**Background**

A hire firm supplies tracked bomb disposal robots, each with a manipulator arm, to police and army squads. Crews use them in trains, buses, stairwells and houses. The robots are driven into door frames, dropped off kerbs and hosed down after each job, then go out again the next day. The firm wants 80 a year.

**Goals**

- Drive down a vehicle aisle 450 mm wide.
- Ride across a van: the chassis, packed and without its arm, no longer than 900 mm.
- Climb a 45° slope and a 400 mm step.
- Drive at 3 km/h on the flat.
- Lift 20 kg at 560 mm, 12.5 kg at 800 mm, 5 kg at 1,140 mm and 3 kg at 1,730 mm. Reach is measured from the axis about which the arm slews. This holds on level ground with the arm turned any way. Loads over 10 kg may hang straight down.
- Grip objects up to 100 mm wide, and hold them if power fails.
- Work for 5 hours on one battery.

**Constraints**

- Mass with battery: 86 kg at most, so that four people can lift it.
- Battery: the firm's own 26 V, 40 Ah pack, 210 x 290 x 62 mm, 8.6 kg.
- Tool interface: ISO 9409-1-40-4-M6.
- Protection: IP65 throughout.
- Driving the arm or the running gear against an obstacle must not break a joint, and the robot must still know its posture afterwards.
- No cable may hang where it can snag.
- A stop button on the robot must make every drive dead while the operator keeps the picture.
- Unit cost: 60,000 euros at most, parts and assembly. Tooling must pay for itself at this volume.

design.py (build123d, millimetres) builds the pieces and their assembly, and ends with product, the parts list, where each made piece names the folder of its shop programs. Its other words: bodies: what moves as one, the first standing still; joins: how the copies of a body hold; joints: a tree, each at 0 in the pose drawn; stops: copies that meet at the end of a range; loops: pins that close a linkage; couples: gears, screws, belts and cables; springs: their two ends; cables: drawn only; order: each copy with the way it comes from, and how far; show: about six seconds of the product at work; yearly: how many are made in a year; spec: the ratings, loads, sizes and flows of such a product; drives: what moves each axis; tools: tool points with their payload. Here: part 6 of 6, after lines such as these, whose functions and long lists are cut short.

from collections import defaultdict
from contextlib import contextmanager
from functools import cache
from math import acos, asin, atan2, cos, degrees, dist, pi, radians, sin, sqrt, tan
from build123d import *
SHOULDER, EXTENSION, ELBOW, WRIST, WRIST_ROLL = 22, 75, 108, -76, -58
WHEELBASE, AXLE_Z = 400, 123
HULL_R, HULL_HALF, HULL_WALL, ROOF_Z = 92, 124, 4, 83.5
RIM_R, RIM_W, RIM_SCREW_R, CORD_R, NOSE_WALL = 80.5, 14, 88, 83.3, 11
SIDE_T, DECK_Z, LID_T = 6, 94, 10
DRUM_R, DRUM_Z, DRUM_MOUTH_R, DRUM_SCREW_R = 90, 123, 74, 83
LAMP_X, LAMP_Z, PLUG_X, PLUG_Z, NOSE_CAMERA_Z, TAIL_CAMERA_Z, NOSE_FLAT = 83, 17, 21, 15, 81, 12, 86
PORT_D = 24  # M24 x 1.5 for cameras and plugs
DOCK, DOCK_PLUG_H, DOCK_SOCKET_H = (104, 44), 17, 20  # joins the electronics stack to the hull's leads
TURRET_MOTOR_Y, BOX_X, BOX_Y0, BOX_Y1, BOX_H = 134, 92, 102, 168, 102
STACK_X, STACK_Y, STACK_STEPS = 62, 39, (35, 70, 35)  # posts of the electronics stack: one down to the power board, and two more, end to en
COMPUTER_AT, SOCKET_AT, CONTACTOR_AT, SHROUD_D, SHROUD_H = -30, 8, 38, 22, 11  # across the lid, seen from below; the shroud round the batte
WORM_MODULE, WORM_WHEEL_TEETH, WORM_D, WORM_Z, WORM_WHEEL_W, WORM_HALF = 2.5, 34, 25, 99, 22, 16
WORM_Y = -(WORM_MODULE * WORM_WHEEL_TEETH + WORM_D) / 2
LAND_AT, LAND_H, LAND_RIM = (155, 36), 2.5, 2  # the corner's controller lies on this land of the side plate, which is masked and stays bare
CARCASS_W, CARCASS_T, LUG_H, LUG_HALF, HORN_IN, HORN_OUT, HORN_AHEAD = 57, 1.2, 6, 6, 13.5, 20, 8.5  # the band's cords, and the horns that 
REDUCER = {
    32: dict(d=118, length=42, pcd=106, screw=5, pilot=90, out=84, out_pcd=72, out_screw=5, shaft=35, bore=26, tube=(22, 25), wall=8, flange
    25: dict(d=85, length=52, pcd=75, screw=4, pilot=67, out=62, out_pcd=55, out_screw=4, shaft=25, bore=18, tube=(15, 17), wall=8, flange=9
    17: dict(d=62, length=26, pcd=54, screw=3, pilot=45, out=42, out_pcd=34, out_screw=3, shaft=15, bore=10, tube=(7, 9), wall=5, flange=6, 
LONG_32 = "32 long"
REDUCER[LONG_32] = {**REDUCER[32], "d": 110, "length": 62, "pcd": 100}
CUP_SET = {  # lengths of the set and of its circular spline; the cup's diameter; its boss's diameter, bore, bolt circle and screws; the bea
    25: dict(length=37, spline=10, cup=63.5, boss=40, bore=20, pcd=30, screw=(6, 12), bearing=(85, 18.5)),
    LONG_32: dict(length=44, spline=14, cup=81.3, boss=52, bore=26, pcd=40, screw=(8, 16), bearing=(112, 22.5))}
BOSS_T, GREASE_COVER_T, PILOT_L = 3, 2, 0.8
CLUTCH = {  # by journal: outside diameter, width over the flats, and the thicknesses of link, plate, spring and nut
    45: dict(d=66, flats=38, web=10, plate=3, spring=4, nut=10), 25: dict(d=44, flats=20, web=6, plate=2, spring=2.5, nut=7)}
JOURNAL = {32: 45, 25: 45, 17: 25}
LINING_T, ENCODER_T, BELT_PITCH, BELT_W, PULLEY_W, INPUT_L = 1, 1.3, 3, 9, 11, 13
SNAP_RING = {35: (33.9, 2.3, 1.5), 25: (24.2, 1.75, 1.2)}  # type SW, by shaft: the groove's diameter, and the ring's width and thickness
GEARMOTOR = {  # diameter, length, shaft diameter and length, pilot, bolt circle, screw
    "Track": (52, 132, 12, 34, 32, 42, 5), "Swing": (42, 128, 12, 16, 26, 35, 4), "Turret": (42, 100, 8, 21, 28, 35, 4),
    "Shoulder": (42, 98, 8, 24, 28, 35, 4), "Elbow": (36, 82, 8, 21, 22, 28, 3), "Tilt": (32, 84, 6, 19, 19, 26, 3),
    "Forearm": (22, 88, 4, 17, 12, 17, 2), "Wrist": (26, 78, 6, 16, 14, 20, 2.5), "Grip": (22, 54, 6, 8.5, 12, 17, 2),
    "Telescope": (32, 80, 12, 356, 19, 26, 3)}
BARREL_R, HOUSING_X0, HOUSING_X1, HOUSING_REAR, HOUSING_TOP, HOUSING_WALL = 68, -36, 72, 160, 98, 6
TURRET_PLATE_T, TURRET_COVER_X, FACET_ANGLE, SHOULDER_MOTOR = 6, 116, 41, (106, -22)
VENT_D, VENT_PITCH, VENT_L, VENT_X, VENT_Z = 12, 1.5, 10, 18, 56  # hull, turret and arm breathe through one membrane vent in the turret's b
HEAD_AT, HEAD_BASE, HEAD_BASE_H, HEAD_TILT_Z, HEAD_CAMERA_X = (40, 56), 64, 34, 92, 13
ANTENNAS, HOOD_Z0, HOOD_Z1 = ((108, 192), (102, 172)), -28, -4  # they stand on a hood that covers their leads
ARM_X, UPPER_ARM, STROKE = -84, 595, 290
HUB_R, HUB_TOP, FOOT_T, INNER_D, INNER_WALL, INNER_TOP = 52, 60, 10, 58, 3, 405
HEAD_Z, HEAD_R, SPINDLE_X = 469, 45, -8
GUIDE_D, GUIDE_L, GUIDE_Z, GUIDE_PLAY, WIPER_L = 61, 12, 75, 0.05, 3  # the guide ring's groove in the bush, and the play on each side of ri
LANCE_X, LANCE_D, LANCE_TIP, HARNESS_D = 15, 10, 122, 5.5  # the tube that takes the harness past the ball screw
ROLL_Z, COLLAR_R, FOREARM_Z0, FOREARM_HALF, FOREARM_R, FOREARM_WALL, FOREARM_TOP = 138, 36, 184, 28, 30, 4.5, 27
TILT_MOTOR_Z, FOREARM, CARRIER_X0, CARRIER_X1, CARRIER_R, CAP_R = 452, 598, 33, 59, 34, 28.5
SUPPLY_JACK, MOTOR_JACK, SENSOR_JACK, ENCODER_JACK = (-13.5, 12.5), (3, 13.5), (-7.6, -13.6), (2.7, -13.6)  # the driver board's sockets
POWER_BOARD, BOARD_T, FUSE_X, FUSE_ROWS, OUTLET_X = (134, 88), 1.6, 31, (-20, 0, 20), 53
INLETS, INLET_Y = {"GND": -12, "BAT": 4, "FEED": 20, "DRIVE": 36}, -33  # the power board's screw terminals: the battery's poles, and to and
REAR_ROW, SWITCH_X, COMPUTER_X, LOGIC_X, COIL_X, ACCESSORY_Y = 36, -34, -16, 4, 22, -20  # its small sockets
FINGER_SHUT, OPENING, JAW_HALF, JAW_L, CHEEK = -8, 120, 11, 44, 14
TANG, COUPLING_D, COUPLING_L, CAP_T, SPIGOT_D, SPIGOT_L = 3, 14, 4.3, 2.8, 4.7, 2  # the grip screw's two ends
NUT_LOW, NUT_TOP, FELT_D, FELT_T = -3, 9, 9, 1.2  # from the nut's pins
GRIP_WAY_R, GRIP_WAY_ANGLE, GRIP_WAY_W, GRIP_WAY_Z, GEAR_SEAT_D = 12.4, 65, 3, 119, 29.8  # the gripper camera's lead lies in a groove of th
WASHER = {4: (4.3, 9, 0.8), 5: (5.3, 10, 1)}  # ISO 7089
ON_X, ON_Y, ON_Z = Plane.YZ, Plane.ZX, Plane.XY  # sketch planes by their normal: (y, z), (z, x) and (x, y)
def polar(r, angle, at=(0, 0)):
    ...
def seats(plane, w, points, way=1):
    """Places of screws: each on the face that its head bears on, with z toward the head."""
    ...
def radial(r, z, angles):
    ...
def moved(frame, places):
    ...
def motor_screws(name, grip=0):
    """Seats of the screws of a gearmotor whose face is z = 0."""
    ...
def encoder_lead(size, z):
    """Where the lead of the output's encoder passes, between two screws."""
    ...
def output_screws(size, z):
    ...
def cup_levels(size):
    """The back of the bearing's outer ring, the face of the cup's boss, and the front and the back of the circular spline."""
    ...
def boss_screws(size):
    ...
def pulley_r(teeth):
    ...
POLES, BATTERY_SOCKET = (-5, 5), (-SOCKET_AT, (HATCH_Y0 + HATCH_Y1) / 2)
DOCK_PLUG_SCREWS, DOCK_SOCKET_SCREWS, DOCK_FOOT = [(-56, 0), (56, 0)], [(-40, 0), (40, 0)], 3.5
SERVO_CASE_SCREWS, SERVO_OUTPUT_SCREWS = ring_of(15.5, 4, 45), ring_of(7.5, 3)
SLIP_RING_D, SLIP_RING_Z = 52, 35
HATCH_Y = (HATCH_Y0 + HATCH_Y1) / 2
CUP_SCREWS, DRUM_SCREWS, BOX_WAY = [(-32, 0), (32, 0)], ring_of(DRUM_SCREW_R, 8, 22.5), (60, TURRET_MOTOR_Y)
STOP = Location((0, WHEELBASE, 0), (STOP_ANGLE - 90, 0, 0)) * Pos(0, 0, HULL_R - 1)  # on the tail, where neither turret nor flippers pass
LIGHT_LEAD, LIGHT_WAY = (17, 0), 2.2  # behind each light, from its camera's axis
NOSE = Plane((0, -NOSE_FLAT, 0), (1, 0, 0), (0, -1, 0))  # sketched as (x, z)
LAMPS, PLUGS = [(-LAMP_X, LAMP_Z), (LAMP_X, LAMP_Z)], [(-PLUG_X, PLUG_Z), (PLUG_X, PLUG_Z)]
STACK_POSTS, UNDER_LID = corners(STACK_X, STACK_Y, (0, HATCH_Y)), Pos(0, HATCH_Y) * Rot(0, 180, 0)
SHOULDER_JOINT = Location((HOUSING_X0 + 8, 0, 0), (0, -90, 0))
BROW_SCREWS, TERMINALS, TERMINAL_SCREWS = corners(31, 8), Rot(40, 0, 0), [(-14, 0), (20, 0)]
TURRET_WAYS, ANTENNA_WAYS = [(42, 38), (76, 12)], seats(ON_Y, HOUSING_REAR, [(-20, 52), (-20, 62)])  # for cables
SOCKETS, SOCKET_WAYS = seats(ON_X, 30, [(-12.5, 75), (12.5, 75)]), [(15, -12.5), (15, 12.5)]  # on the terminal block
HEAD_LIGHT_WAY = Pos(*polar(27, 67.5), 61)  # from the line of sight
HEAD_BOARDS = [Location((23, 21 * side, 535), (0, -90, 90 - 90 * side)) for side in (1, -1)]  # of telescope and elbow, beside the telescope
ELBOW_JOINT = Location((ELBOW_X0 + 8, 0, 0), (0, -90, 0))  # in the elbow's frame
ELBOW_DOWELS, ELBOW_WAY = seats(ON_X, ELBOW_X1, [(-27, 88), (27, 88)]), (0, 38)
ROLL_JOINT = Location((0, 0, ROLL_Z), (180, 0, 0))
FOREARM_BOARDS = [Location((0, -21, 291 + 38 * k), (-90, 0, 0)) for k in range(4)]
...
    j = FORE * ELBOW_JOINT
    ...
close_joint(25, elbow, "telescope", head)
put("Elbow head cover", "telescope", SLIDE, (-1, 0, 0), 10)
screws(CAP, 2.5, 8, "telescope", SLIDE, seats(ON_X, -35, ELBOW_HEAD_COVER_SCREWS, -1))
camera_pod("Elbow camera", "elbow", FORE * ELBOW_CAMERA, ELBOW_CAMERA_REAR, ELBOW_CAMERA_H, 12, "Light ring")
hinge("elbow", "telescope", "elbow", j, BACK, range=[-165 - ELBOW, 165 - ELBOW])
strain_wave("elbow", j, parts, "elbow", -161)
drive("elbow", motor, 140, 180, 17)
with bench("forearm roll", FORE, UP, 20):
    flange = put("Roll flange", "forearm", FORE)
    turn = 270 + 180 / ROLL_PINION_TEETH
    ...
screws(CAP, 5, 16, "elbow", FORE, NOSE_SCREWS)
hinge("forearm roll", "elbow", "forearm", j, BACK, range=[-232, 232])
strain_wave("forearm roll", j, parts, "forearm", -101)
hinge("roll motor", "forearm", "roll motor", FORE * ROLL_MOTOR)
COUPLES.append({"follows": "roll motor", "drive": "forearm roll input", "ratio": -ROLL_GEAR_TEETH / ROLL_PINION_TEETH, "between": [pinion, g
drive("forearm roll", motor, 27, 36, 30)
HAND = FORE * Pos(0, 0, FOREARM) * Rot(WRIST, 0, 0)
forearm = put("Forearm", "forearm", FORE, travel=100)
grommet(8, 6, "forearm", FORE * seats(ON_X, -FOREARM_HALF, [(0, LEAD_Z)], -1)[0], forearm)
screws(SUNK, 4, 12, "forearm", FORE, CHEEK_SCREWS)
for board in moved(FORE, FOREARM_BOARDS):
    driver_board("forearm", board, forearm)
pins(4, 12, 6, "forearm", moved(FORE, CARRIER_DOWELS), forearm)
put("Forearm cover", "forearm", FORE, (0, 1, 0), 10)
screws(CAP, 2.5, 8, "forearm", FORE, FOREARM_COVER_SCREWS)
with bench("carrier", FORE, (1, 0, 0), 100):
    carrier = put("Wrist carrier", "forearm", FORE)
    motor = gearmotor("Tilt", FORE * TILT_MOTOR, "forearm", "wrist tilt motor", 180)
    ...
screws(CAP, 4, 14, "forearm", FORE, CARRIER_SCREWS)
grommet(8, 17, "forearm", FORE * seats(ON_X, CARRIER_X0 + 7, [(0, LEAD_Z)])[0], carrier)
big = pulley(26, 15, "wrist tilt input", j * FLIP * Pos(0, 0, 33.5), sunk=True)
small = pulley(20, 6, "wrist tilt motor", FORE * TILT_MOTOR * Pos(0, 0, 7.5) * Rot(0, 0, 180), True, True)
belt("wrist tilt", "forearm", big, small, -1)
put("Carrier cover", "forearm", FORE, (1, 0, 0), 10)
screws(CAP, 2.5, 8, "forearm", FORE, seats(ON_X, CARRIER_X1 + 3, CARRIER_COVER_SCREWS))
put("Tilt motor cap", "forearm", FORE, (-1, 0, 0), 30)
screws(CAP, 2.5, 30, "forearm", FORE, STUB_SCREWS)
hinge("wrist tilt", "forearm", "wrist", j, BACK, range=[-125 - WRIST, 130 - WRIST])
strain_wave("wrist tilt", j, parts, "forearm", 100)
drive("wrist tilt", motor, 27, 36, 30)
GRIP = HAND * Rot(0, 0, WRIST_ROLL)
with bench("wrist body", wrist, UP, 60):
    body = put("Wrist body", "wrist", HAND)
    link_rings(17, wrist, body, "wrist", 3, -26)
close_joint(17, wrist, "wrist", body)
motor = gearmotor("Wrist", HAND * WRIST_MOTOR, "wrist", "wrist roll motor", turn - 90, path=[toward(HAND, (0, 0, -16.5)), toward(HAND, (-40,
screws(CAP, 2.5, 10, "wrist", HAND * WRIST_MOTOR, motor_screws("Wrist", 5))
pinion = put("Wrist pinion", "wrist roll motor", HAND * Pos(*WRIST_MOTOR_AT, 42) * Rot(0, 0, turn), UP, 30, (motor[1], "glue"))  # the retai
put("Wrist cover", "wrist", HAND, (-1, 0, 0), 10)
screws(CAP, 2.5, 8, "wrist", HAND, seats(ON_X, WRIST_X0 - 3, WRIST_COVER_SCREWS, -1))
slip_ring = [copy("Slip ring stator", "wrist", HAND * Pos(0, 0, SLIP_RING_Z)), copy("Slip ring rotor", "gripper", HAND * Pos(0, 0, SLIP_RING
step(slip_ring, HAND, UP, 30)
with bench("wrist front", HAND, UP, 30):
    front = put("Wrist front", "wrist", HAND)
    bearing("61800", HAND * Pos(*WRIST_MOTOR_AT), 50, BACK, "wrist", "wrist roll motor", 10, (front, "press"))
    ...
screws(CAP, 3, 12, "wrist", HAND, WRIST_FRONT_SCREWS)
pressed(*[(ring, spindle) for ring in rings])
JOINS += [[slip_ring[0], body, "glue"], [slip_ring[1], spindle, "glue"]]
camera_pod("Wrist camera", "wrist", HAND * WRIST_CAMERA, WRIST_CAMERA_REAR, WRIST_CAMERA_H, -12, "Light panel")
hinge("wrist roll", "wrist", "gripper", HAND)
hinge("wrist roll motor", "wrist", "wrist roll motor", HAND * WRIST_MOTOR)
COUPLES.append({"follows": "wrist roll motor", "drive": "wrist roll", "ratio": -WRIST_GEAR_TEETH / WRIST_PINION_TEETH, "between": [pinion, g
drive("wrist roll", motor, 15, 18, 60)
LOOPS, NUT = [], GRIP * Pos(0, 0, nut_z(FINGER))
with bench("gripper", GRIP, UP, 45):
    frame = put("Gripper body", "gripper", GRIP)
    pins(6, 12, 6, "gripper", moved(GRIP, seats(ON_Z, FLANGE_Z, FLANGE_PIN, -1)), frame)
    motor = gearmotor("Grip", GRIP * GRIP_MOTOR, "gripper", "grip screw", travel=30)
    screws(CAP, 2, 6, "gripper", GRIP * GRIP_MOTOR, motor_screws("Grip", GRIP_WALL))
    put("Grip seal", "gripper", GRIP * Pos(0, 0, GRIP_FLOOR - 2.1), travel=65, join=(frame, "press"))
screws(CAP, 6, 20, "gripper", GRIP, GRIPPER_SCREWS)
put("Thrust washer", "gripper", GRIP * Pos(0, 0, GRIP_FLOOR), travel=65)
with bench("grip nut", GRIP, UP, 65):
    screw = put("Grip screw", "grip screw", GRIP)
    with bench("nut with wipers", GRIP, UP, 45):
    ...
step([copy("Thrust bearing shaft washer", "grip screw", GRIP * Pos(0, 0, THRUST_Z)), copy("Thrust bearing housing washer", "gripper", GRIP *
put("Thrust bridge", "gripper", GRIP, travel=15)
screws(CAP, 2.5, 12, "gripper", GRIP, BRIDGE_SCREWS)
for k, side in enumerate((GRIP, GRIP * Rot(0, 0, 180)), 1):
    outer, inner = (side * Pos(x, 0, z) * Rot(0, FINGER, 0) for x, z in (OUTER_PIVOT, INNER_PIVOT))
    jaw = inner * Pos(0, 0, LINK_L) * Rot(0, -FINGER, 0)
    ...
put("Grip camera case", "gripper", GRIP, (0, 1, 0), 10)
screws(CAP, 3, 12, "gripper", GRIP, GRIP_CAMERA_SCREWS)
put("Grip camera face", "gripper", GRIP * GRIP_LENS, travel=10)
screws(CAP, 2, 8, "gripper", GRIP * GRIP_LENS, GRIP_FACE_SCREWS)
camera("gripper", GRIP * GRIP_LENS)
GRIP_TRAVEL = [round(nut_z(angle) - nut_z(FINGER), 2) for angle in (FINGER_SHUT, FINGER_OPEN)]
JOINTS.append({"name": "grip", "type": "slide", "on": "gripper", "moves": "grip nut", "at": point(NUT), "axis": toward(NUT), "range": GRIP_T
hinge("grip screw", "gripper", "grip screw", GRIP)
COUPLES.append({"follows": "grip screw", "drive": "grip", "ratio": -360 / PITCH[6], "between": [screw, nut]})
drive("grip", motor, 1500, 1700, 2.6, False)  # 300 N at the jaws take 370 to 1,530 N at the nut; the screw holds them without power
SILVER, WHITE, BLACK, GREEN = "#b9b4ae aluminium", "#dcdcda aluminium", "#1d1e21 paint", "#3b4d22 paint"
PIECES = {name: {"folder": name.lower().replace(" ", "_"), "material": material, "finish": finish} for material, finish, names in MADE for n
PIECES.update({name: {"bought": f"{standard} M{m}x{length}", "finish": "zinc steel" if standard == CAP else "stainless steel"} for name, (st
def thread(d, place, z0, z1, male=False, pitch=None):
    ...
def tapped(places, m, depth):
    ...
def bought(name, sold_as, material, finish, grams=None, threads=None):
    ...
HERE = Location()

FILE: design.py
for name, (watts, ratio, grams) in {"Track": (200, 32, 1250), "Swing": (120, 36, 850), "Turret": (90, 3.5, 600), "Shoulder": (150, 4.3, 650), "Elbow": (90, 4.3, 400), "Tilt": (40, 5.8, 300),
                                    "Forearm": (40, 4.4, 170), "Wrist": (30, 120, 190), "Grip": (30, 84, 110), "Telescope": (60, 5, 330)}.items():
    sold_as = f"brushless planetary gear motor {GEARMOTOR[name][0]} mm, 24 V {watts} W, {ratio} to 1, with "
    sold_as += {"Telescope": "brake, multi-turn absolute encoder and ball screw 12 x 4", "Grip": "flat motor and Hall sensors", "Wrist": "brake, encoder and slip clutch"}.get(name, "brake and encoder")
    m = GEARMOTOR[name][-1]
    bought(f"{name} gearmotor", sold_as, "steel", "dark grey paint", grams, tapped(motor_screws(name), m, 2.5 * m))
    bought(f"{name} gearmotor shaft", sold_as, "steel", "bright steel")
bought("Worm wheel", f"throated worm wheel, module {WORM_MODULE}, {WORM_WHEEL_TEETH} teeth, centres {-WORM_Y:g}, CuSn12Ni, 150 N m running and 300 at rest, with a double cone bore for a slip clutch", "phosphor bronze", "bronze")
bought("Track carcass", f"endless flat belt of rubberised aramid cords, 1517 x {CARCASS_W} x {CARCASS_T}, 3.4 kN for 1% of stretch", "rubber", "black rubber")
for ring in ("shaft", "housing"):
    bought(f"Thrust bearing {ring} washer", "thrust ball bearing F6-14M, 6 x 14 x 5, stainless", "stainless steel 440C", "stainless steel")
bought("Thrust washer", f"thrust washer 6.2 x {COUPLING_D} x 1, bronze with PTFE", "phosphor bronze", "bronze")
bought("Grip seal", "shaft seal 6 x 10 x 2", "rubber NBR", "black rubber")
bought("Cap cord", "O-ring 12 x 1", "rubber NBR", "black rubber")
bought("Felt ring", f"felt ring for a shaft of 6, {FELT_D} x {FELT_T}, oiled", "felt", "grey felt")
bought("Ball nut", PIECES["Telescope gearmotor"]["bought"], "steel", "bright steel", 75)

for size, (build, ratio, torque, grams) in {32: ("flat hollow unit 32", 160, (151, 261), (1350, 650, 300)), 17: ("flat hollow unit 17", 100, (27, 37), (250, 100, 55))}.items():
    sold_as = f"strain wave reducer, {build} with crossed roller bearing, {ratio} to 1, {torque[0]} N m mean, {torque[1]} peak"
    bought(f"Reducer {size} housing", sold_as, "alloy steel", "grey steel", grams[0])
    bought(f"Reducer {size} output", sold_as, "bearing steel", "bright steel", grams[1], tapped(output_screws(size, 1), REDUCER[size]["out_screw"], 10))
    bought(f"Reducer {size} input", sold_as, "alloy steel", "bright steel", grams[2])
for joint, size, frame_size, torque, grams in (("Shoulder", LONG_32, 32, (281, 484), (490, 130, 420, 490, 390)), ("Elbow", 25, 25, (140, 229), (200, 70, 230, 270, 180))):
    u, c = REDUCER[size], CUP_SET[size]
    sold_as = f"strain wave reducer, component set {frame_size} of the cup type, {u['d']} x {c['length']}, with hollow shaft, 160 to 1, {torque[0]} N m mean, {torque[1]} peak"
    for part, finish, mass in zip(("housing", "output", "input"), ("grey steel", "bright steel", "bright steel"), grams):
        bought(f"Reducer {size} {part}", sold_as, "alloy steel", finish, mass)
    sold_as = "crossed roller bearing for strain wave sets, sealed, {} x {} x {}".format(c["bore"], *c["bearing"])
    bought(f"{joint} output bearing outer ring", sold_as, "bearing steel", "bright steel", grams[3])
    bought(f"{joint} output bearing inner ring", sold_as, "bearing steel", "bright steel", grams[4],
           [*tapped(output_screws(size, 1), u["out_screw"], 10), *[thread(c["screw"][0], place, -BOSS_T, cup_levels(size)[1] - 1 - BOSS_T) for place in boss_screws(size)]])
for size in JOURNAL:
    bought(f"Face seal {size}", f"rotary face seal with one lip, {2 * REDUCER[size]['seal'][0]:g} x 3.5", "rubber NBR", "black rubber")
for name, size in {"Encoder 32": "32, with turn counter", "Encoder 25": "25", "Encoder 17": "17, with turn counter", "Flipper encoder": "14"}.items():
    for part in ("stator", "rotor"):
        bought(f"{name} {part}", f"absolute inductive ring encoder {part}, 5 V, 17 bit, size {size}", "FR4", "green plastic")
for size, sizes in BEARINGS.items():
    for ring, share in (("outer", 0.0032), ("inner", 0.0013)):
        bought(f"Bearing {size} {ring} ring", "ball bearing {}-2RS/C3, {} x {} x {}".format(size, *sizes), "bearing steel", "bright steel", round(share * (sizes[1] ** 2 - sizes[0] ** 2) * sizes[2], 1))
for teeth, bore in ((50, 35), (40, 25), (26, 15), (20, 8), (20, 6)):
    bought(f"Pulley {teeth} bore {bore}", f"timing pulley HTD 3M, {teeth} teeth, 9 wide, bore {bore}, {'with' if teeth == 20 else 'without'} flanges", "aluminium", "aluminium", None, [thread(3, radial(0, PULLEY_W / 2, [0])[0], bore / 2, pulley_r(teeth))])
for name, length in {"Turret": 375, "Shoulder": 324, "Elbow": 219, "Wrist tilt": 360}.items():
    bought(f"{name} belt", f"timing belt HTD {length}-3M-9", "rubber", "black rubber")
for journal, km, free in ((45, 9, 5.1), (25, 5, 3.4)):
    c = CLUTCH[journal]
    bought(clutch_name(journal, "lining"), f"clutch friction lining {c['d']} x {journal + 0.5} x 1, sintered", "sintered bronze", "bronze")
    bought(clutch_name(journal, "spring"), f"disc spring for slip hubs {c['d']} x {journal + 0.4} x {0.8 * c['spring']:g}, {free} high when free", "spring steel", "blackened steel")
    bought(clutch_name(journal, "nut"), f"slotted lock nut KM{km}, M{journal} x 1.5", "steel", "bright steel", None, [thread(journal, HERE, 0, c["nut"], pitch=1.5)])
for shaft, (groove, width, thickness) in SNAP_RING.items():
    bought(f"Snap ring {shaft}", f"snap ring (circlip) SW {shaft} for shafts, {width:g} x {thickness:g}, for a groove of {groove:g}", "spring steel", "blackened steel")
    PIECES[f"Snap ring {shaft}"]["flexible"] = True
bought("Worm nut", "slotted lock nut KM2, M15 x 1", "steel", "bright steel", None, [thread(15, HERE, 0, 5, pitch=1)])
bought("Board spacer", "spacer 3.2 x 6 x 2, polyamide", "PA6", "white plastic")
bought("Shim ring", "shim ring DIN 988 45 x 55 x 1", "steel", "bright steel")
bought("End washer", "large washer ISO 7093 M6", "steel", "zinc steel")
bought("Swing seal", "shaft seal 50 x 65 x 7", "rubber NBR", "black rubber")
bought("Track seal", "shaft seal 25 x 37 x 5", "rubber NBR", "black rubber")
for name, bore in {"Side cord": 418, "Hatch cord": 158, "Drum cord": 152}.items():
    bought(name, f"O-ring, 2 mm cord, {bore} inside as a circle, for the {name.split()[0].lower()}", "rubber NBR", "black rubber")
bought("Bonded seal", "bonded seal M5, 5.7 x 9 x 1, nitrile", "steel", "zinc steel")
bought("Bonded seal M4", "bonded seal M4, 4.1 x 7 x 1, nitrile", "stainless steel", "stainless steel")
bought("Plug seal", "flat sealing ring DIN 7603 24 x 29 x 2, aluminium", "aluminium", "aluminium")
bought("Wiper", f"rod wiper {INNER_D} x {INNER_D + 5} x {WIPER_L}", "rubber NBR", "black rubber")
bought("Guide sleeve", f"slit rod guide ring {INNER_D} x {GUIDE_D} x {GUIDE_L}, PTFE filled with carbon", "PTFE", "black plastic")
PIECES["Guide sleeve"]["flexible"] = True
bought("Collar seal", f"rotary seal with one lip, {2 * COLLAR_R} x {2 * COLLAR_R + 4} x 3", "rubber NBR", "black rubber")
bought("Lamp gasket", "flat gasket 20 x 25 x 1", "rubber NBR", "black rubber")
bought("Gap pad", "thermal gap pad 14 x 14 x 2.3, 6 W per m K", "silicone", "grey rubber")
bought("Ball plunger", "ball plunger M6 x 14, 20 N", "stainless steel", "stainless steel", None, [thread(6, HERE, 0, -14, True)])
bought("Vent", "screw-in membrane vent M12 x 1.5 with O-ring, IP67, 4 litres a minute at 70 mbar", "PA6", "black plastic", None, [thread(VENT_D, HERE, 0, -VENT_L, True, VENT_PITCH)])
bought("Harness plug", "keyed plug and socket, two ways of 15 A, six for signals and three coaxial", "PA6-GF30", "black plastic", 10)
bought("Accessory socket", "sealed press-in socket 8 mm, four ways, 4 A", "PA6-GF30", "black plastic")
DOCK_WAYS = "18 ways of 30 A, 40 for signals and six coaxial"
bought("Dock plug", f"modular docking connector, plug with guide pins, {DOCK_WAYS}", "PA6-GF30", "black plastic", 150)
bought("Dock socket", f"modular docking connector, socket with floating insert, {DOCK_WAYS}", "PA6-GF30", "black plastic", 170, tapped(seats(ON_Z, 0, DOCK_SOCKET_SCREWS, -1), 4, 8))
bought("Contactor", "contactor, 24 V coil of 4 W, 130 A continuous", "PA6-GF30", "black plastic", 220)
for d, length in sorted(GROMMETS):
    bought(f"Grommet {d}x{length}", f"rubber grommet for a hole of {d}, {length} long", "rubber NBR", "black rubber")
for name, (bore, d, length) in TUBES.items():
    bought(name, f"polyamide cable sleeve {d} x {bore}, cut to {length:g}", "PA6", "white plastic")
for d, length in sorted(PINS):
    bought(f"Pin {d}x{length}", f"hardened dowel pin ISO 8734 {d} m6 x {length}, stainless", "stainless steel 420", "stainless steel")
for length in sorted(set(STACK_STEPS)):
    bought(f"Standoff M3x{length}", f"hexagon standoff M3 x {length}, male and female", "brass", "brass", None, [thread(3, HERE, 0, -6, True), thread(3, HERE, length, length - 7)])
PIECES.update({f"Washer M{m}": {"bought": f"ISO7089 M{m}", "finish": "stainless steel"} for m in WASHER})
PIECES.update({f"Nut M{m}": {"bought": f"ISO4032 M{m}", "finish": "stainless steel"} for m in (5, 10)})
bought("Battery", "lithium-ion battery pack 26 V 40 Ah, 130 A peak, in a sealed case, with protection circuit, fuse, thermistor, main switch and sunk touch-proof contacts", "aluminium", WHITE, 8600)
bought("Battery socket", "sealed battery connector, two shrouded pins, 130 A", "PA6-GF30", "black plastic", 25)
bought("Stop button", "sealed emergency stop button 16 mm, two break contacts", "PA6-GF30", "red plastic", 30, [thread(16, HERE, 0, -8, True, 1)])
bought("Servo controller", "two-channel servo controller 24 V, 15 A each and 30 A peak, CAN, with brake outputs, cooled through its base", "aluminium", "black paint", 120)
bought("Computer", "embedded computer with video encoder, audio, tilt sensor and two relay outputs, cooled through its base, 24 V 15 W", "aluminium", "grey paint", 180)
bought("Radio", "mesh radio module 24 V 10 W, two antenna ports", "aluminium", "grey paint", 150)
bought("Antenna", "whip antenna on a spring foot, M8", "rubber", "black rubber", 45, [thread(8, HERE, 0, -10, True)])
bought("Camera module", "sealed camera module 12 V 1 W, M24 x 1.5", "aluminium", "black plastic", 25, [thread(PORT_D, HERE, 0, -10, True, 1.5)])
bought("Zoom camera", "block camera 1920 x 1080, 30x zoom, 12 V 4 W", "ABS", "black plastic", 230, tapped(seats(ON_Y, 0, [(-25, 0), (20, 0)], -1), 3, 7))
bought("Head servo", "sealed hollow shaft servo actuator 38 mm, 24 V 5 W, 1 N m", "aluminium", "black paint", 70, tapped(seats(ON_Z, 0, SERVO_CASE_SCREWS), 3, 6))
bought("Head servo output", PIECES["Head servo"]["bought"], "steel", "bright steel", 20, tapped(seats(ON_Z, 5, SERVO_OUTPUT_SCREWS), 3, 8))
bought("Head window", "glass window 48 x 2", "glass", "clear")
bought("Loudspeaker", "waterproof loudspeaker 32 mm, 8 ohm 2 W", "ABS", "black plastic")
bought("Lamp", "LED lamp 12 V 3 W, sealed", "PC", "white plastic", 12)
for name, size in (("Light ring", "ring 48"), ("Head light ring", "ring 68"), ("Light panel", "panel 56 x 36")):
    bought(name, f"LED {size}, 12 V 1 W, sealed", "PC", "white plastic")
for part in ("stator", "rotor"):
    bought(f"Slip ring {part}", "pancake slip ring, 12 ways, 3 A, gold contacts, with an absolute magnetic encoder on its axis", "PA6-GF30", "black plastic", 14)
PIECES["Antenna post"]["threads"] = [thread(10, HERE, -2.5, -8, True), thread(8, HERE, 38, 26)]
PIECES["Antenna bracket"]["threads"] = tapped(seats(ON_Z, HOOD_Z1, [(x, y + 2) for x, y in ANTENNAS]), 10, 8)
PIECES["Port plug"]["threads"] = [thread(PORT_D, HERE, -2.5, -10, True, 1.5)]
PIECES["Hull"]["threads"] = [thread(PORT_D, place, 0, -NOSE_WALL, pitch=1.5) for place in seats(NOSE, 0, PLUGS)]
PIECES["Grip screw"]["threads"] = [thread(6, HERE, *GRIP_THREAD, True)]
PIECES["Grip nut"]["threads"] = [thread(6, HERE, NUT_LOW + FELT_T, NUT_TOP - FELT_T)]

# Supply rails, all from the battery (26 V, 40 Ah, 130 A peak) through its socket and the power board:
#   drives   26 V, behind the contactor, whose coil current runs through the stop button; fused at 30 A for each corner's controller, 20 A for the turret's, 15 A for the arm's six driver boards and 2 A for the head servos
#   sockets  26 V, 4 A each, also behind the contactor; each accessory socket has a 5 A fuse and a switch of its own on the power board, which is off until the computer turns it on
#   logic    26 V, fused at 5 A, live while the battery's main switch is on; to the computer, the radio and the contactor's coil; 12 V, 2 A from the board's converter for cameras and lights
# A climb of 45 degrees takes 15 A at each corner, and starting there 25 A. Each motor cable carries three phases, the brake's pair and the motor's sensors; brakes close without power.
#   four corner controllers, on the side plates each the track motor, the swing motor and the ring encoder of one corner; supply and CAN come through the dock
#   turret controller, in the turret            turret and shoulder, with their ring encoders
#   two driver boards in the elbow head         telescope (its motor's encoder counts the turns), and elbow with its ring encoder
#   four driver boards in the forearm           forearm roll and wrist tilt with their ring encoders, wrist roll with the slip ring's encoder, and grip through the slip ring, which finds its zero on the shut jaws
# The arm's harness holds the drives' pair (1 mm2), the pairs of 12 V, CAN and a spare, and a coaxial line for each of its three cameras; each board hangs on a branch of it.
# Cameras and radio go to the computer; a camera's light hangs on its plug, and the loudspeaker on the radio.
# Cables that meet are branches of one harness of loose cores in a braided sleeve. Its splices, its ties and the CAN loop between the dock's ways are left out
CABLES = []
X, Y, Z, NX, NY, NZ = (1, 0, 0), (0, 1, 0), (0, 0, 1), (-1, 0, 0), (0, -1, 0), (0, 0, -1)


def run(body, frame, *places):
    """Places on a cable's way: a point, and the cable's direction there."""
    return [[body, point(frame, at), toward(frame, tuple(Vector(way).normalized()))] for at, way in places]


def cable(d, *runs, finish="black rubber"):
    CABLES.append({"d": d, "finish": finish, "through": [place for places in runs for place in places]})


def in_hull(*places):
    return run("hull", HULL, *places)


def out_of(place):
    return place[0], tuple(-v for v in place[1])


def beside(x, z, end):
    """Down the stack's front or rear side, within the hatch."""
    return (x, HATCH_Y + 47.5 * end, z), NZ


def dock(x, end, z=-80):
    """Into the front or the rear of the dock's socket, or higher up into its plug."""
    return (x, HATCH_Y + DOCK[1] / 2 * end, z), (0, -end, 0)


def down_to_plug(x, top, end):
    return [*[beside(x, top, end)] * (top > -47), beside(x, -52, end), ((x, HATCH_Y + 34.5 * end, -65), (0, -end, 0)), dock(x, end, -65)]


def along_floor(x, end):
    return [((x, HATCH_Y + 40 * end, -80), (0, -end, 0)), dock(x, end)]


def jack(body, board, at, way=NZ):
    """On a driver board's socket: the supply's, or the motor's."""
    return run(body, board, ((*at, 14), way))


def under_lid(*places):
    return run("hull", DECK * UNDER_LID, *places)


# The stack. The heavy leads of battery and contactor go round the power board's front edge to its terminals; an XT60 with its plug stands 28.5 high
BOARD_FACE = STACK_STEPS[0] + BOARD_T
LUG_Z, PLUG_END_Z, EDGE_Y, STUD_Z = BOARD_FACE + 8, DECK_Z - BOARD_FACE - 28.5, POWER_BOARD[1] / 2 + 4, 14  # the leads run straight where their plugs would be


def to_terminal(inlet, x):
    """From x beside the contactor's studs."""
    shift = INLETS[inlet] - x
    return ((x, -33, STUD_Z), NY), ((x + shift / 2, -EDGE_Y, BOARD_FACE - 4.5), (shift, 0, LUG_Z - STUD_Z)), ((INLETS[inlet], INLET_Y, LUG_Z), Y)


def plugged(x, y, height):
    return ((x, y, BOARD_FACE + 5), Z), ((x, y, BOARD_FACE + height), Z)


def over_edge(x, height, lane):
    """From a plug in the board's rear row, round the edge and toward the lid."""
    return *plugged(x, REAR_ROW, height), (((x + lane) / 2, (REAR_ROW + EDGE_Y) / 2, BOARD_FACE + height + 10), (lane - x, EDGE_Y - REAR_ROW, 0)), ((lane, EDGE_Y, BOARD_FACE + height), NZ), ((lane, EDGE_Y, 27), NZ)


for pole, inlet, finish in zip(POLES, ("GND", "BAT"), ("black rubber", "red plastic")):
    x = SOCKET_AT + pole
    cable(5, under_lid(((x, 0, -1), Z), ((x, -16, STUD_Z + 1), NY), *to_terminal(inlet, x)), finish=finish)
for inlet, stud in (("FEED", -10), ("DRIVE", 10)):
    cable(5, under_lid(*to_terminal(inlet, CONTACTOR_AT + stud)), finish="red plastic")
for side in (-1, 1):
    outlet = lambda row: [((side * OUTLET_X, HATCH_Y + FUSE_ROWS[row], z), NZ) for z in (DECK_Z - BOARD_FACE - 8, PLUG_END_Z)]
    lying = PLUG_END_Z - 13
    cable(4, in_hull(*outlet(0), ((side * OUTLET_X, HATCH_Y - 34, lying), NY), beside(side * OUTLET_X, lying - 13, -1), *down_to_plug(side * 49, -35, -1)), finish="red plastic")
    cable(4, in_hull(*outlet(1), ((side * 40, HATCH_Y + 3, lying), (-side, 0.25, 0)), ((side * 20, HATCH_Y + 30, lying), Y), *down_to_plug(side * 20, lying - 15, 1)), finish="red plastic")
    cable(4, in_hull(*outlet(2), ((side * 44, HATCH_Y + 32, lying), (-0.6 * side, 1, 0)), *down_to_plug(side * 34, lying - 15, 1)), finish="red plastic")  # down between the track pinions
cable(3, under_lid(*over_edge(COMPUTER_X, 20, COMPUTER_AT - 3), ((COMPUTER_AT, 33, 11), NY)))
cable(2, under_lid(*over_edge(SWITCH_X, 10, COMPUTER_AT - 8), ((COMPUTER_AT - 18, 33, 11), NY)))
cable(2.5, under_lid(*over_edge(COIL_X, 10, CONTACTOR_AT - 1), ((CONTACTOR_AT - 4, 33, STUD_Z), NY)))
cable(3, under_lid(*plugged(LOGIC_X, REAR_ROW, 17)), in_hull(*down_to_plug(-LOGIC_X, 12, 1)))
cable(3, under_lid(*plugged(0, ACCESSORY_Y, 17), ((0, -34, BOARD_FACE + 32), NY)), in_hull(*down_to_plug(0, 11, -1)))
cable(4, under_lid(((COMPUTER_AT + 18, 33, 11), Y), ((-8, EDGE_Y, 26), Z)), in_hull(*down_to_plug(3, 30, 1)))

# Each corner is wired on its side plate: track motor, swing motor and encoder to the controller
CORNER_SOCKET_Z = HULL_HALF - LAND_H - 11.5


def corner_socket(end, row):
    """Into a corner's controller, at the end toward its own axle (-1) or the other one."""
    return (LAND_AT[0] + 33 * end, LAND_AT[1] + 18 * row, CORNER_SOCKET_Z), (-end, 0, 0)


for c, *_ in FLIPPERS.values():
    cable(5, run("hull", c, ((95.6, -19, -101), (0.64, 0.77, 0)), ((105.2, -7.5, -86), Z), ((106, -14, -46), Z), ((106, -14, 10), Z), ((106, -2, 46), Z), ((107, -12, 95), Z), ((107, 3, CORNER_SOCKET_Z), Y), corner_socket(-1, -1)))
    cable(5, run("hull", c, ((186, -35, 99), Y), ((160, 10, 88), (-0.6, 1, -0.3)), ((122, 54, 80), NX), ((107, 54, 95), Z), corner_socket(-1, 1)))
    cable(2, run("hull", c, ((28, 0, 56.6), X), ((60, 0, 55), X), ((86, 2, 74), (1, 0, 1.5)), ((120, 6, 95), X), ((188, 36, 95), X), ((195.5, 36, 102.5), Z), corner_socket(1, 0)))

# The hull's leads, which all end on the dock's socket: the corner controllers' supply and CAN, lamps, cameras and stop button
for c, *_ in FLIPPERS.values():  # forward, out of the stack's way, and down
    bend = (LAND_AT[0] + 48, LAND_AT[1] - 18, CORNER_SOCKET_Z - 15)
    x, y, z = point(HULL.inverse() * c, bend)
    side, lane = 1 if x > 0 else -1, 36 if z > 0 else 46
    cable(5, run("hull", c, out_of(corner_socket(1, -1)), (bend, NZ)),
          in_hull(((x - side * 15, y - 15, z), NY), ((side * (lane + 26), 163, z - 24), (-0.5 * side, 0, -1)), *along_floor(side * lane, -1)), finish="red plastic")
for side in (-1, 1):
    cable(2.5, in_hull(((side * LAMP_X, -76, LAMP_Z), Y), ((side * 73, -68, 14), (-side, 0, -0.2)), ((side * 40, -68, 9), (-side, 0, 0)), ((side * 19, -35, 5), Y), ((side * 19, 110, 5), Y), ((side * 22, 160, -42), (0, 0.7, -1)), *along_floor(side * 22, -1)))
cable(2.5, in_hull(((0, -68, NOSE_CAMERA_Z), Y), ((0, -60.5, 73), NZ), ((-11, -20, 7), Y), ((-11, 110, 7), Y), ((-10, 160, -42), (0, 0.7, -1)), *along_floor(-10, -1)))
cable(2.5, in_hull(((0, WHEELBASE + 68, TAIL_CAMERA_Z), NY), ((-4, WHEELBASE + 45, -10), (0, -0.5, -1)), ((-4, WHEELBASE - 20, -81), NY), *along_floor(-4, 1)))
cable(4, run("hull", HULL * STOP, ((0, 0, -30), NZ)), in_hull(((4, WHEELBASE + 26, -5), (0, -0.5, -1)), ((4, WHEELBASE - 30, -81), NY), *along_floor(4, 1)))
for body, frame in LIGHTS:
    x = LIGHT_LEAD[0]
    cable(1.5, run(body, frame, ((x, 0, 0), NZ), ((x, 0, -18), NZ), ((x - 6, 0, -24), NX), ((x - 12, 0, -18), Z)))

# Up through the turret's hollow shaft: the main harness, and the leads of the turret's motor and encoder
CONTROLLER_X, FORK = HOUSING_X0 + 8 + 11, (22, 72, 0)
cable(7, in_hull(*[out_of(place) for place in along_floor(-3, -1)[::-1]], ((-3, 160, -42), (0, -0.7, 1)), ((-3, 105, 0), NY), ((-3, 45, 0), NY), ((-4, 0, 50), Z), ((-4, 0, DRUM_Z), Z)),
      run("turret", DRUM, ((-4, 0, 45), Z), ((-4, 2, 95), Z)), run("turret", TURRET, ((4, 58, -48), (0.4, 0.8, 1)), (FORK, Z)))
cable(5, run("turret", TURRET, (FORK, Z), ((2, 54, 48), (-0.8, -0.2, 0.6)), ((CONTROLLER_X, 75, 56), Y)))
cable(5, in_hull(((19, TURRET_MOTOR_Y, 184), X), ((42, TURRET_MOTOR_Y, 155), (0.3, 0, -1)), ((*BOX_WAY, 98), NZ), ((*BOX_WAY, 74), NZ), ((30, 134, 20), (-0.6, -0.2, -1)), ((10, 105, 0), NY), ((10, 45, 0), NY), ((4, 0, 50), Z), ((4, 0, DRUM_Z), Z)),
      run("turret", DRUM, ((4, 0, 45), Z), ((4, 4, 95), Z)), run("turret", TURRET, ((8, 64, -48), (0, 0.8, 1)), ((6, 70, 0), (-0.2, 0, 1)), ((-10, 60, 26), (-0.5, -0.2, 1)), ((CONTROLLER_X, 75, 38), Y)))
cable(2, run("hull", DRUM * encoder_lead(32, 0), ((0, 0, 8), NZ), ((0, 0, -44), NZ)), in_hull(((-40, 17, 71), (1, -0.3, -0.3)), ((-24, 10, 62), (1, -0.2, -0.3)), ((-8, 7, 58), X), ((0, 6, 68), Z), ((0, 6, DRUM_Z), Z)),
      run("turret", DRUM, ((0, 6, 45), Z), ((4, 7, 95), Z)), run("turret", TURRET, ((11, 66, -48), (0, 0.8, 1)), ((9, 72, 0), (-0.2, 0, 1)), ((-8, 62, 24), (-0.5, -0.2, 1)), ((CONTROLLER_X, 75, 38), Y)))
cable(5, run("turret", TURRET, ((CONTROLLER_X, 141, 38), Y), ((2, 150, 24), (0.7, 0, -0.7)), ((-4, 128, 6), (-0.6, -0.5, -0.6)), ((-20, 119, -8), (0, -0.7, -0.7))))
cable(2, run("turret", TURRET * SHOULDER_JOINT * encoder_lead(LONG_32, 0), ((0, 0, 8), NZ), ((0, 0, -REDUCER[LONG_32]["length"] - 2), NZ)),
      run("turret", TURRET, ((46, 42, -35), (0, 1, 1)), ((36, 68, 20), Z), ((-4, 58, 72), (-1, 0, 0.3)), ((CONTROLLER_X, 75, 74), Y)))
for x, y in SOCKET_WAYS:
    cable(2, run("turret", TURRET * TERMINALS, ((21, y, 75), NX), ((x, y, 69), NZ), ((x, y, 64), NZ), ((21, y, 58), X), ((44, y, 58), X)), run("turret", TURRET, ((56, 10, 46), (0, 1, 0.2)), ((48, 58, 34), (-0.5, 0.5, -1)), (FORK, NZ)))

# The arm's harness. Its coil gives the telescope's stroke; it is tied in the shoulder hub and to the lance's tip
COIL_R, COIL_TURNS, COIL_Z0, COIL_Z1 = 3 * HARNESS_D, 10.25, 38, LANCE_TIP - 25 + EXTENSION
COIL_RISE = (COIL_Z1 - COIL_Z0) / COIL_TURNS / 4
COIL = [((*polar(COIL_R, 180 + 90 * k), COIL_Z0 + COIL_RISE * k), (*polar(COIL_R * pi / 2, 270 + 90 * k), COIL_RISE)) for k in range(int(4 * COIL_TURNS) + 1)]
cable(HARNESS_D, run("turret", TURRET, (FORK, Z), ((46, 56, 36), (1, -0.7, 0.4)), ((72, 42, 38), X), ((90, 40, 36), X), ((108, 14, 12), (0, -1, -0.9)), ((92, 0, 0), NX), ((-28, 0, 0), NX)),
      run("upper arm", UPPER, ((18, 0, 0), NX), ((-4, 14, 16), (-0.6, 0.3, 1)), *COIL[:len(COIL) // 2]),
      run("telescope", UPPER, *COIL[len(COIL) // 2:]), run("telescope", SLIDE, ((LANCE_X, 0, LANCE_TIP), Z), ((LANCE_X, 0, HEAD_Z + 13), Z), ((17, 0, HEAD_Z + 23), Z)))
PLUG_END = (17, 0, HEAD_Z + 39)
for side, board in zip((1, -1), moved(SLIDE, HEAD_BOARDS)):
    cable(3, run("telescope", SLIDE, (PLUG_END, (-0.3, side, 0.5)), ((2, 22 * side, 510), (-1, side, 0)), ((-6, 30 * side, 535 - 20 * side), (0, 0.3 * side, 1))), jack("telescope", board, SUPPLY_JACK))
cable(3, jack("telescope", SLIDE * HEAD_BOARDS[0], MOTOR_JACK, Z), run("telescope", SLIDE, ((-8, 28, 552), (-0.3, -0.6, 1)), ((-12, 16, 560), NY), ((-12, 6, 549), NZ)))


def through_elbow(y):
    """Along the elbow's hollow shaft, round inside its cover, and back through its plate."""
    return run("telescope", SLIDE, ((-2, y, UPPER_ARM), X)) + run("elbow", FORE, ((-40, y, 0), X), ((50.5, y, -3.5), X), ((65.5, y, 11.5), Z), ((65.5, y, 23), Z), ((50.5, y, ELBOW_WAY[1]), NX), ((42, y, ELBOW_WAY[1]), NX))


cable(4.5, jack("telescope", SLIDE * HEAD_BOARDS[1], MOTOR_JACK, Z), run("telescope", SLIDE, ((-16, -28, 550), (-0.3, 0.3, 1)), ((-20, -10, 578), (0, 0.4, 1))), through_elbow(-2.7),
      run("elbow", FORE, ((22, -25, 50), (-1, -0.5, 0.4)), ((-20, -29, 62), NX), ((-33, -16, 64), Y)))
cable(2, run("elbow", FORE * ELBOW_JOINT * encoder_lead(25, 0), ((0, 0, 8), NZ), ((0, 0, -REDUCER[25]["length"] - 1), NZ)), run("elbow", FORE, ((25, 30, 22), (0.2, -0.7, 1)), ((33, 6, 37), (0.5, -1, 0.2)), ((42, -2.7, ELBOW_WAY[1]), X)))
cable(5, run("telescope", SLIDE, (PLUG_END, Z), ((13, 0, 538), Z), ((-4, 0, 556), NX), ((-20, 1, 575), Z)), through_elbow(2.7),
      run("elbow", FORE, ((20, 26, 56), (-0.4, 0.3, 1)), ((8, 18, 82), (-0.4, -0.8, 1)), ((0, 0, 110), Z)),
      run("forearm", FORE, ((0, 0, FOREARM_Z0), Z), ((0, -6, 222), Z), ((-17, 8, 254), Z), ((-17, 8, 377), Z)), jack("forearm", FORE * FOREARM_BOARDS[3], SUPPLY_JACK))
cable(2.5, run("elbow", FORE, ((20, 26, 56), (0, 0.3, -1))), run("elbow", FORE * ELBOW_CAMERA, ((12, -6, -17), Y), ((12, 8, -17), Y), ((0, ELBOW_CAMERA_H - 25, 17), Z)))
for board in FOREARM_BOARDS[:3]:
    cable(3, run("forearm", FORE, ((-17, 8, board.position.Z - 28), Z)), jack("forearm", FORE * board, SUPPLY_JACK))
MOTOR_JACKS = [jack("forearm", FORE * board, MOTOR_JACK, Z) for board in FOREARM_BOARDS]
for body, frame, boards, with_encoder in (("telescope", SLIDE, HEAD_BOARDS, (0, 1)), ("forearm", FORE, FOREARM_BOARDS, (1, 2))):  # the signal cores leave the motor's cable at its plug
    for k, board in enumerate(moved(frame, boards)):
        for at in (SENSOR_JACK, ENCODER_JACK)[:1 + (k in with_encoder)]:
            cable(2, run(body, board, ((*at, 6), Z), ((at[0], at[1] + 6, 12), Y), ((*MOTOR_JACK, 14), (0, 1, 0.5))))

cable(3, MOTOR_JACKS[0], run("forearm", FORE, ((3.5, 4, 286), (0, 1, 0.5)), ((4, 16, 280), NZ), ((4, 16, FOREARM_Z0 + GEARMOTOR["Forearm"][1]), NZ)))
cable(2, run("forearm", FORE * ROLL_JOINT * encoder_lead(17, 0), ((0, -0.6, 5), NZ), ((0, -0.6, -48), NZ)), run("forearm", FORE, ((6, -18, 240), (0.3, 0.3, 1)), ((12, 0, 288), Z)), run("forearm", FORE * FOREARM_BOARDS[0], ((*ENCODER_JACK, 8), NZ)))
cable(3, MOTOR_JACKS[1], run("forearm", FORE, ((-2, 8, 337), Z), ((-4, 6, 400), Z), ((-22, 0, LEAD_Z), NX), ((-37, 0, LEAD_Z), NX), ((-47, 0, TILT_MOTOR_Z - 14), Z)))
cable(3, MOTOR_JACKS[2], run("forearm", FORE, ((8, 8, 373), Z), ((6, 4, 410), Z)))
cable(4, MOTOR_JACKS[3], run("forearm", FORE, ((6, 4, 410), Z), ((20, 0, LEAD_Z), X), ((44, 0, LEAD_Z), X), ((56, 0, LEAD_Z + 12), Z),
                            ((57.5, 0, FOREARM - 10.6), Z), ((45.5, 0, FOREARM + 1.4), NX), ((8, 0, FOREARM), NX)),
      run("wrist", HAND, ((-19, -2, 0), NX), ((-32, -13, 8), (-0.2, -0.4, 1)), ((-33, -16, 22), Z)))
cable(2, run("forearm", FORE * Pos(0, 0, FOREARM) * TILT_JOINT * encoder_lead(17, 0), ((0, 0, 0), NZ), ((0, 0, -35), NZ)), run("forearm", FORE, ((52, 24, FOREARM - 20), NZ), ((54, 20, 468), NZ), ((56, 0, LEAD_Z + 12), NY)))
cable(3, run("wrist", HAND, ((-33, -16, 22), NZ), ((-36, -14, -45), NZ), ((-35, -2, -57), Y), ((*WRIST_MOTOR_AT, -45), Z)))
cable(3, run("wrist", HAND, ((-32, -13, 8), (0.2, 0, 1)), ((-23, -10, 22), (0.7, 0.2, 1)), ((*SLIP_RING_WAY, SLIP_RING_Z), Z)))
cable(2.5, run("wrist", HAND, ((-33, -16, 22), (1, 0, 0.5)), ((-13, 0, 26), Y)), run("wrist", HAND * WRIST_CAMERA, ((-12, -8, -35), Y), ((-12, 5, -35), Y), ((-6, 20, -5), (0.2, 0.4, 1)), ((0, WRIST_CAMERA_H - 25, 17), Z)))
cable(2.5, run("gripper", GRIP, ((*GRIP_WAY, SLIP_RING_Z + 7), Z), ((*GRIP_WAY, GRIP_WAY_Z - 6), Z), ((4, CHEEK + 6, GRIP_WAY_Z + 1), (-0.2, 1, 0.1)), ((2.5, CHEEK + 14, 124), (-0.1, 1, 1.2))))

# Camera head, loudspeaker and radio
cable(2.5, run("turret", TURRET, (FORK, Z), ((36, 68, 60), (0.2, -0.2, 1)), ((*HEAD_AT, HOUSING_TOP), Z)),
      run("camera arm", PAN_ARM, ((0.5, 0, -8), Z), ((0.5, 0, 6.5), Z), ((-7, 0, 14), NX), ((-30, 0, 14), NX), ((-50.5, 0, 40), Z), ((-50.5, 0, HEAD_TILT_Z - 8), Z), ((-42, 0, HEAD_TILT_Z), X)), run("camera", SIGHT, ((-9, 0, 0), X)))
cable(1.5, run("camera", SIGHT * Pos(HEAD_CAMERA_X, 0) * HEAD_LIGHT_WAY, ((0, 0, 0), NZ), ((0, 0, -40), NZ)), run("camera", SIGHT, ((0, 25, 8), NX), ((-10.3, 16, 6), NY), ((-10.3, 2, 2), NY)))
cable(2, run("turret", TURRET, ((TURRET_COVER_X - 11, 42, 14), NX), ((99, 50, 22), (0, 1, 1)), ((98, 73, 60), Z), ((98, 95, 85), Y), ((90, 120, 82), Y), ((89, 128, 73), NZ)))
cable(3, run("turret", TURRET, (FORK, Z), ((52, 68, 16), (1, 0.2, 0)), ((76, 70, 12), X), ((86, 74, 26), Z), ((86, 75, 68), Z), ((86, 92, 85), Y), ((87, 118, 84), Y), ((87, 128, 73), NZ)))
for k, (x, y) in enumerate(ANTENNAS):  # from the radio's upper sockets, clear of the shoulder's belt
    way, lane = ANTENNA_WAYS[k].position.X, 90 + 4 * k
    cable(2.5, run("turret", TURRET, ((89, 92 + 18 * k, 73), Z), ((lane, 84.5 + 9 * k, 81 + 3 * k), NY), ((lane, 77, 72), NZ), ((lane, 78 + 2 * k, 24), NZ), ((76, 78 + 2 * k, 12 - 3 * k), NX), ((way, 97, 16), Y),
                   ((way, 136, -6), (0, 1, -1)), ((way, HOUSING_REAR - 6, -20), Y), ((way, y - 8, -20), Y),
                   ((way + 10, y + 2, -20), X), ((x - 8, y + 2, -20), X), ((x, y + 2, HOOD_Z1 - 8), Z), ((x, y + 2, 24), Z)))

EVERY_FLIPPER = [f"{key} flipper" for key in FLIPPERS]
WORKING_TORQUES = {"turret": 100, "shoulder": 200, "elbow": 80, "forearm roll": 25, "wrist tilt": 25, "wrist roll": 15, **dict.fromkeys(EVERY_FLIPPER, 200), **dict.fromkeys(TRACKS, 45)}

product = {
    "name": "Four-flipper bomb disposal robot with a telescopic arm",
    "yearly": 80,
    "pieces": PIECES,
    "bodies": dict(BODIES),
    "joins": JOINS,
    "joints": JOINTS,
    "loops": LOOPS,
    "couples": COUPLES,
    "drives": DRIVES,
    "stops": [{"joint": "telescope", "at": -EXTENSION, "between": ["Telescope bush-1", "Tube foot-1"]},
              {"joint": "telescope", "at": STROKE - EXTENSION, "between": ["Telescope bush-1", "Telescope piston-1"]}],
    # Over 10 kg the gripper hangs straight down. On a level floor, with the flippers down, the chart holds at every angle of the turret.
    # The controller follows the centre of mass by the joints' angles, the shoulder's current and the tilt sensor. Within 25 mm of a track's outer edge tracks and flippers are locked and the arm runs at a quarter of its speed, and at 8 mm it only moves back.
    "tools": [{"on": "Gripper body-1", "at": point(GRIP, (0, 0, 240)), "payload_kg": 3}],
    "springs": SPRINGS,
    "cables": CABLES,
    "order": STEPS[0],
    "show": [{"move": {**dict.fromkeys((d["joint"] for d in DRIVES), 0), **dict.fromkeys(TRACKS, -140), "grip": round(0.95 * GRIP_TRAVEL[1]), "wrist roll": 58, "camera pan": -30}, "seconds": 1.2},
             {"move": {"shoulder": 30, "elbow": -10, "wrist tilt": 80, "telescope": 100, "camera tilt": 20}, "seconds": 1.4},
             {"move": {"grip": 0}, "seconds": 0.6},
             {"move": {"shoulder": -10, "elbow": -40, "wrist tilt": 100, "telescope": 200, "camera tilt": -20, **dict.fromkeys(EVERY_FLIPPER, 30)}, "seconds": 1.4},
             {"move": {"turret": -25, "forearm roll": 90, **dict.fromkeys(TRACKS, 0)}, "seconds": 1.4}],
    "spec": {"grams": 77000 + 8600, "volts": 26, "ip": 65, "run_hours": 5,
             "loads": [{"joint": joint, "newton_metres": torque} for joint, torque in WORKING_TORQUES.items()]},
}
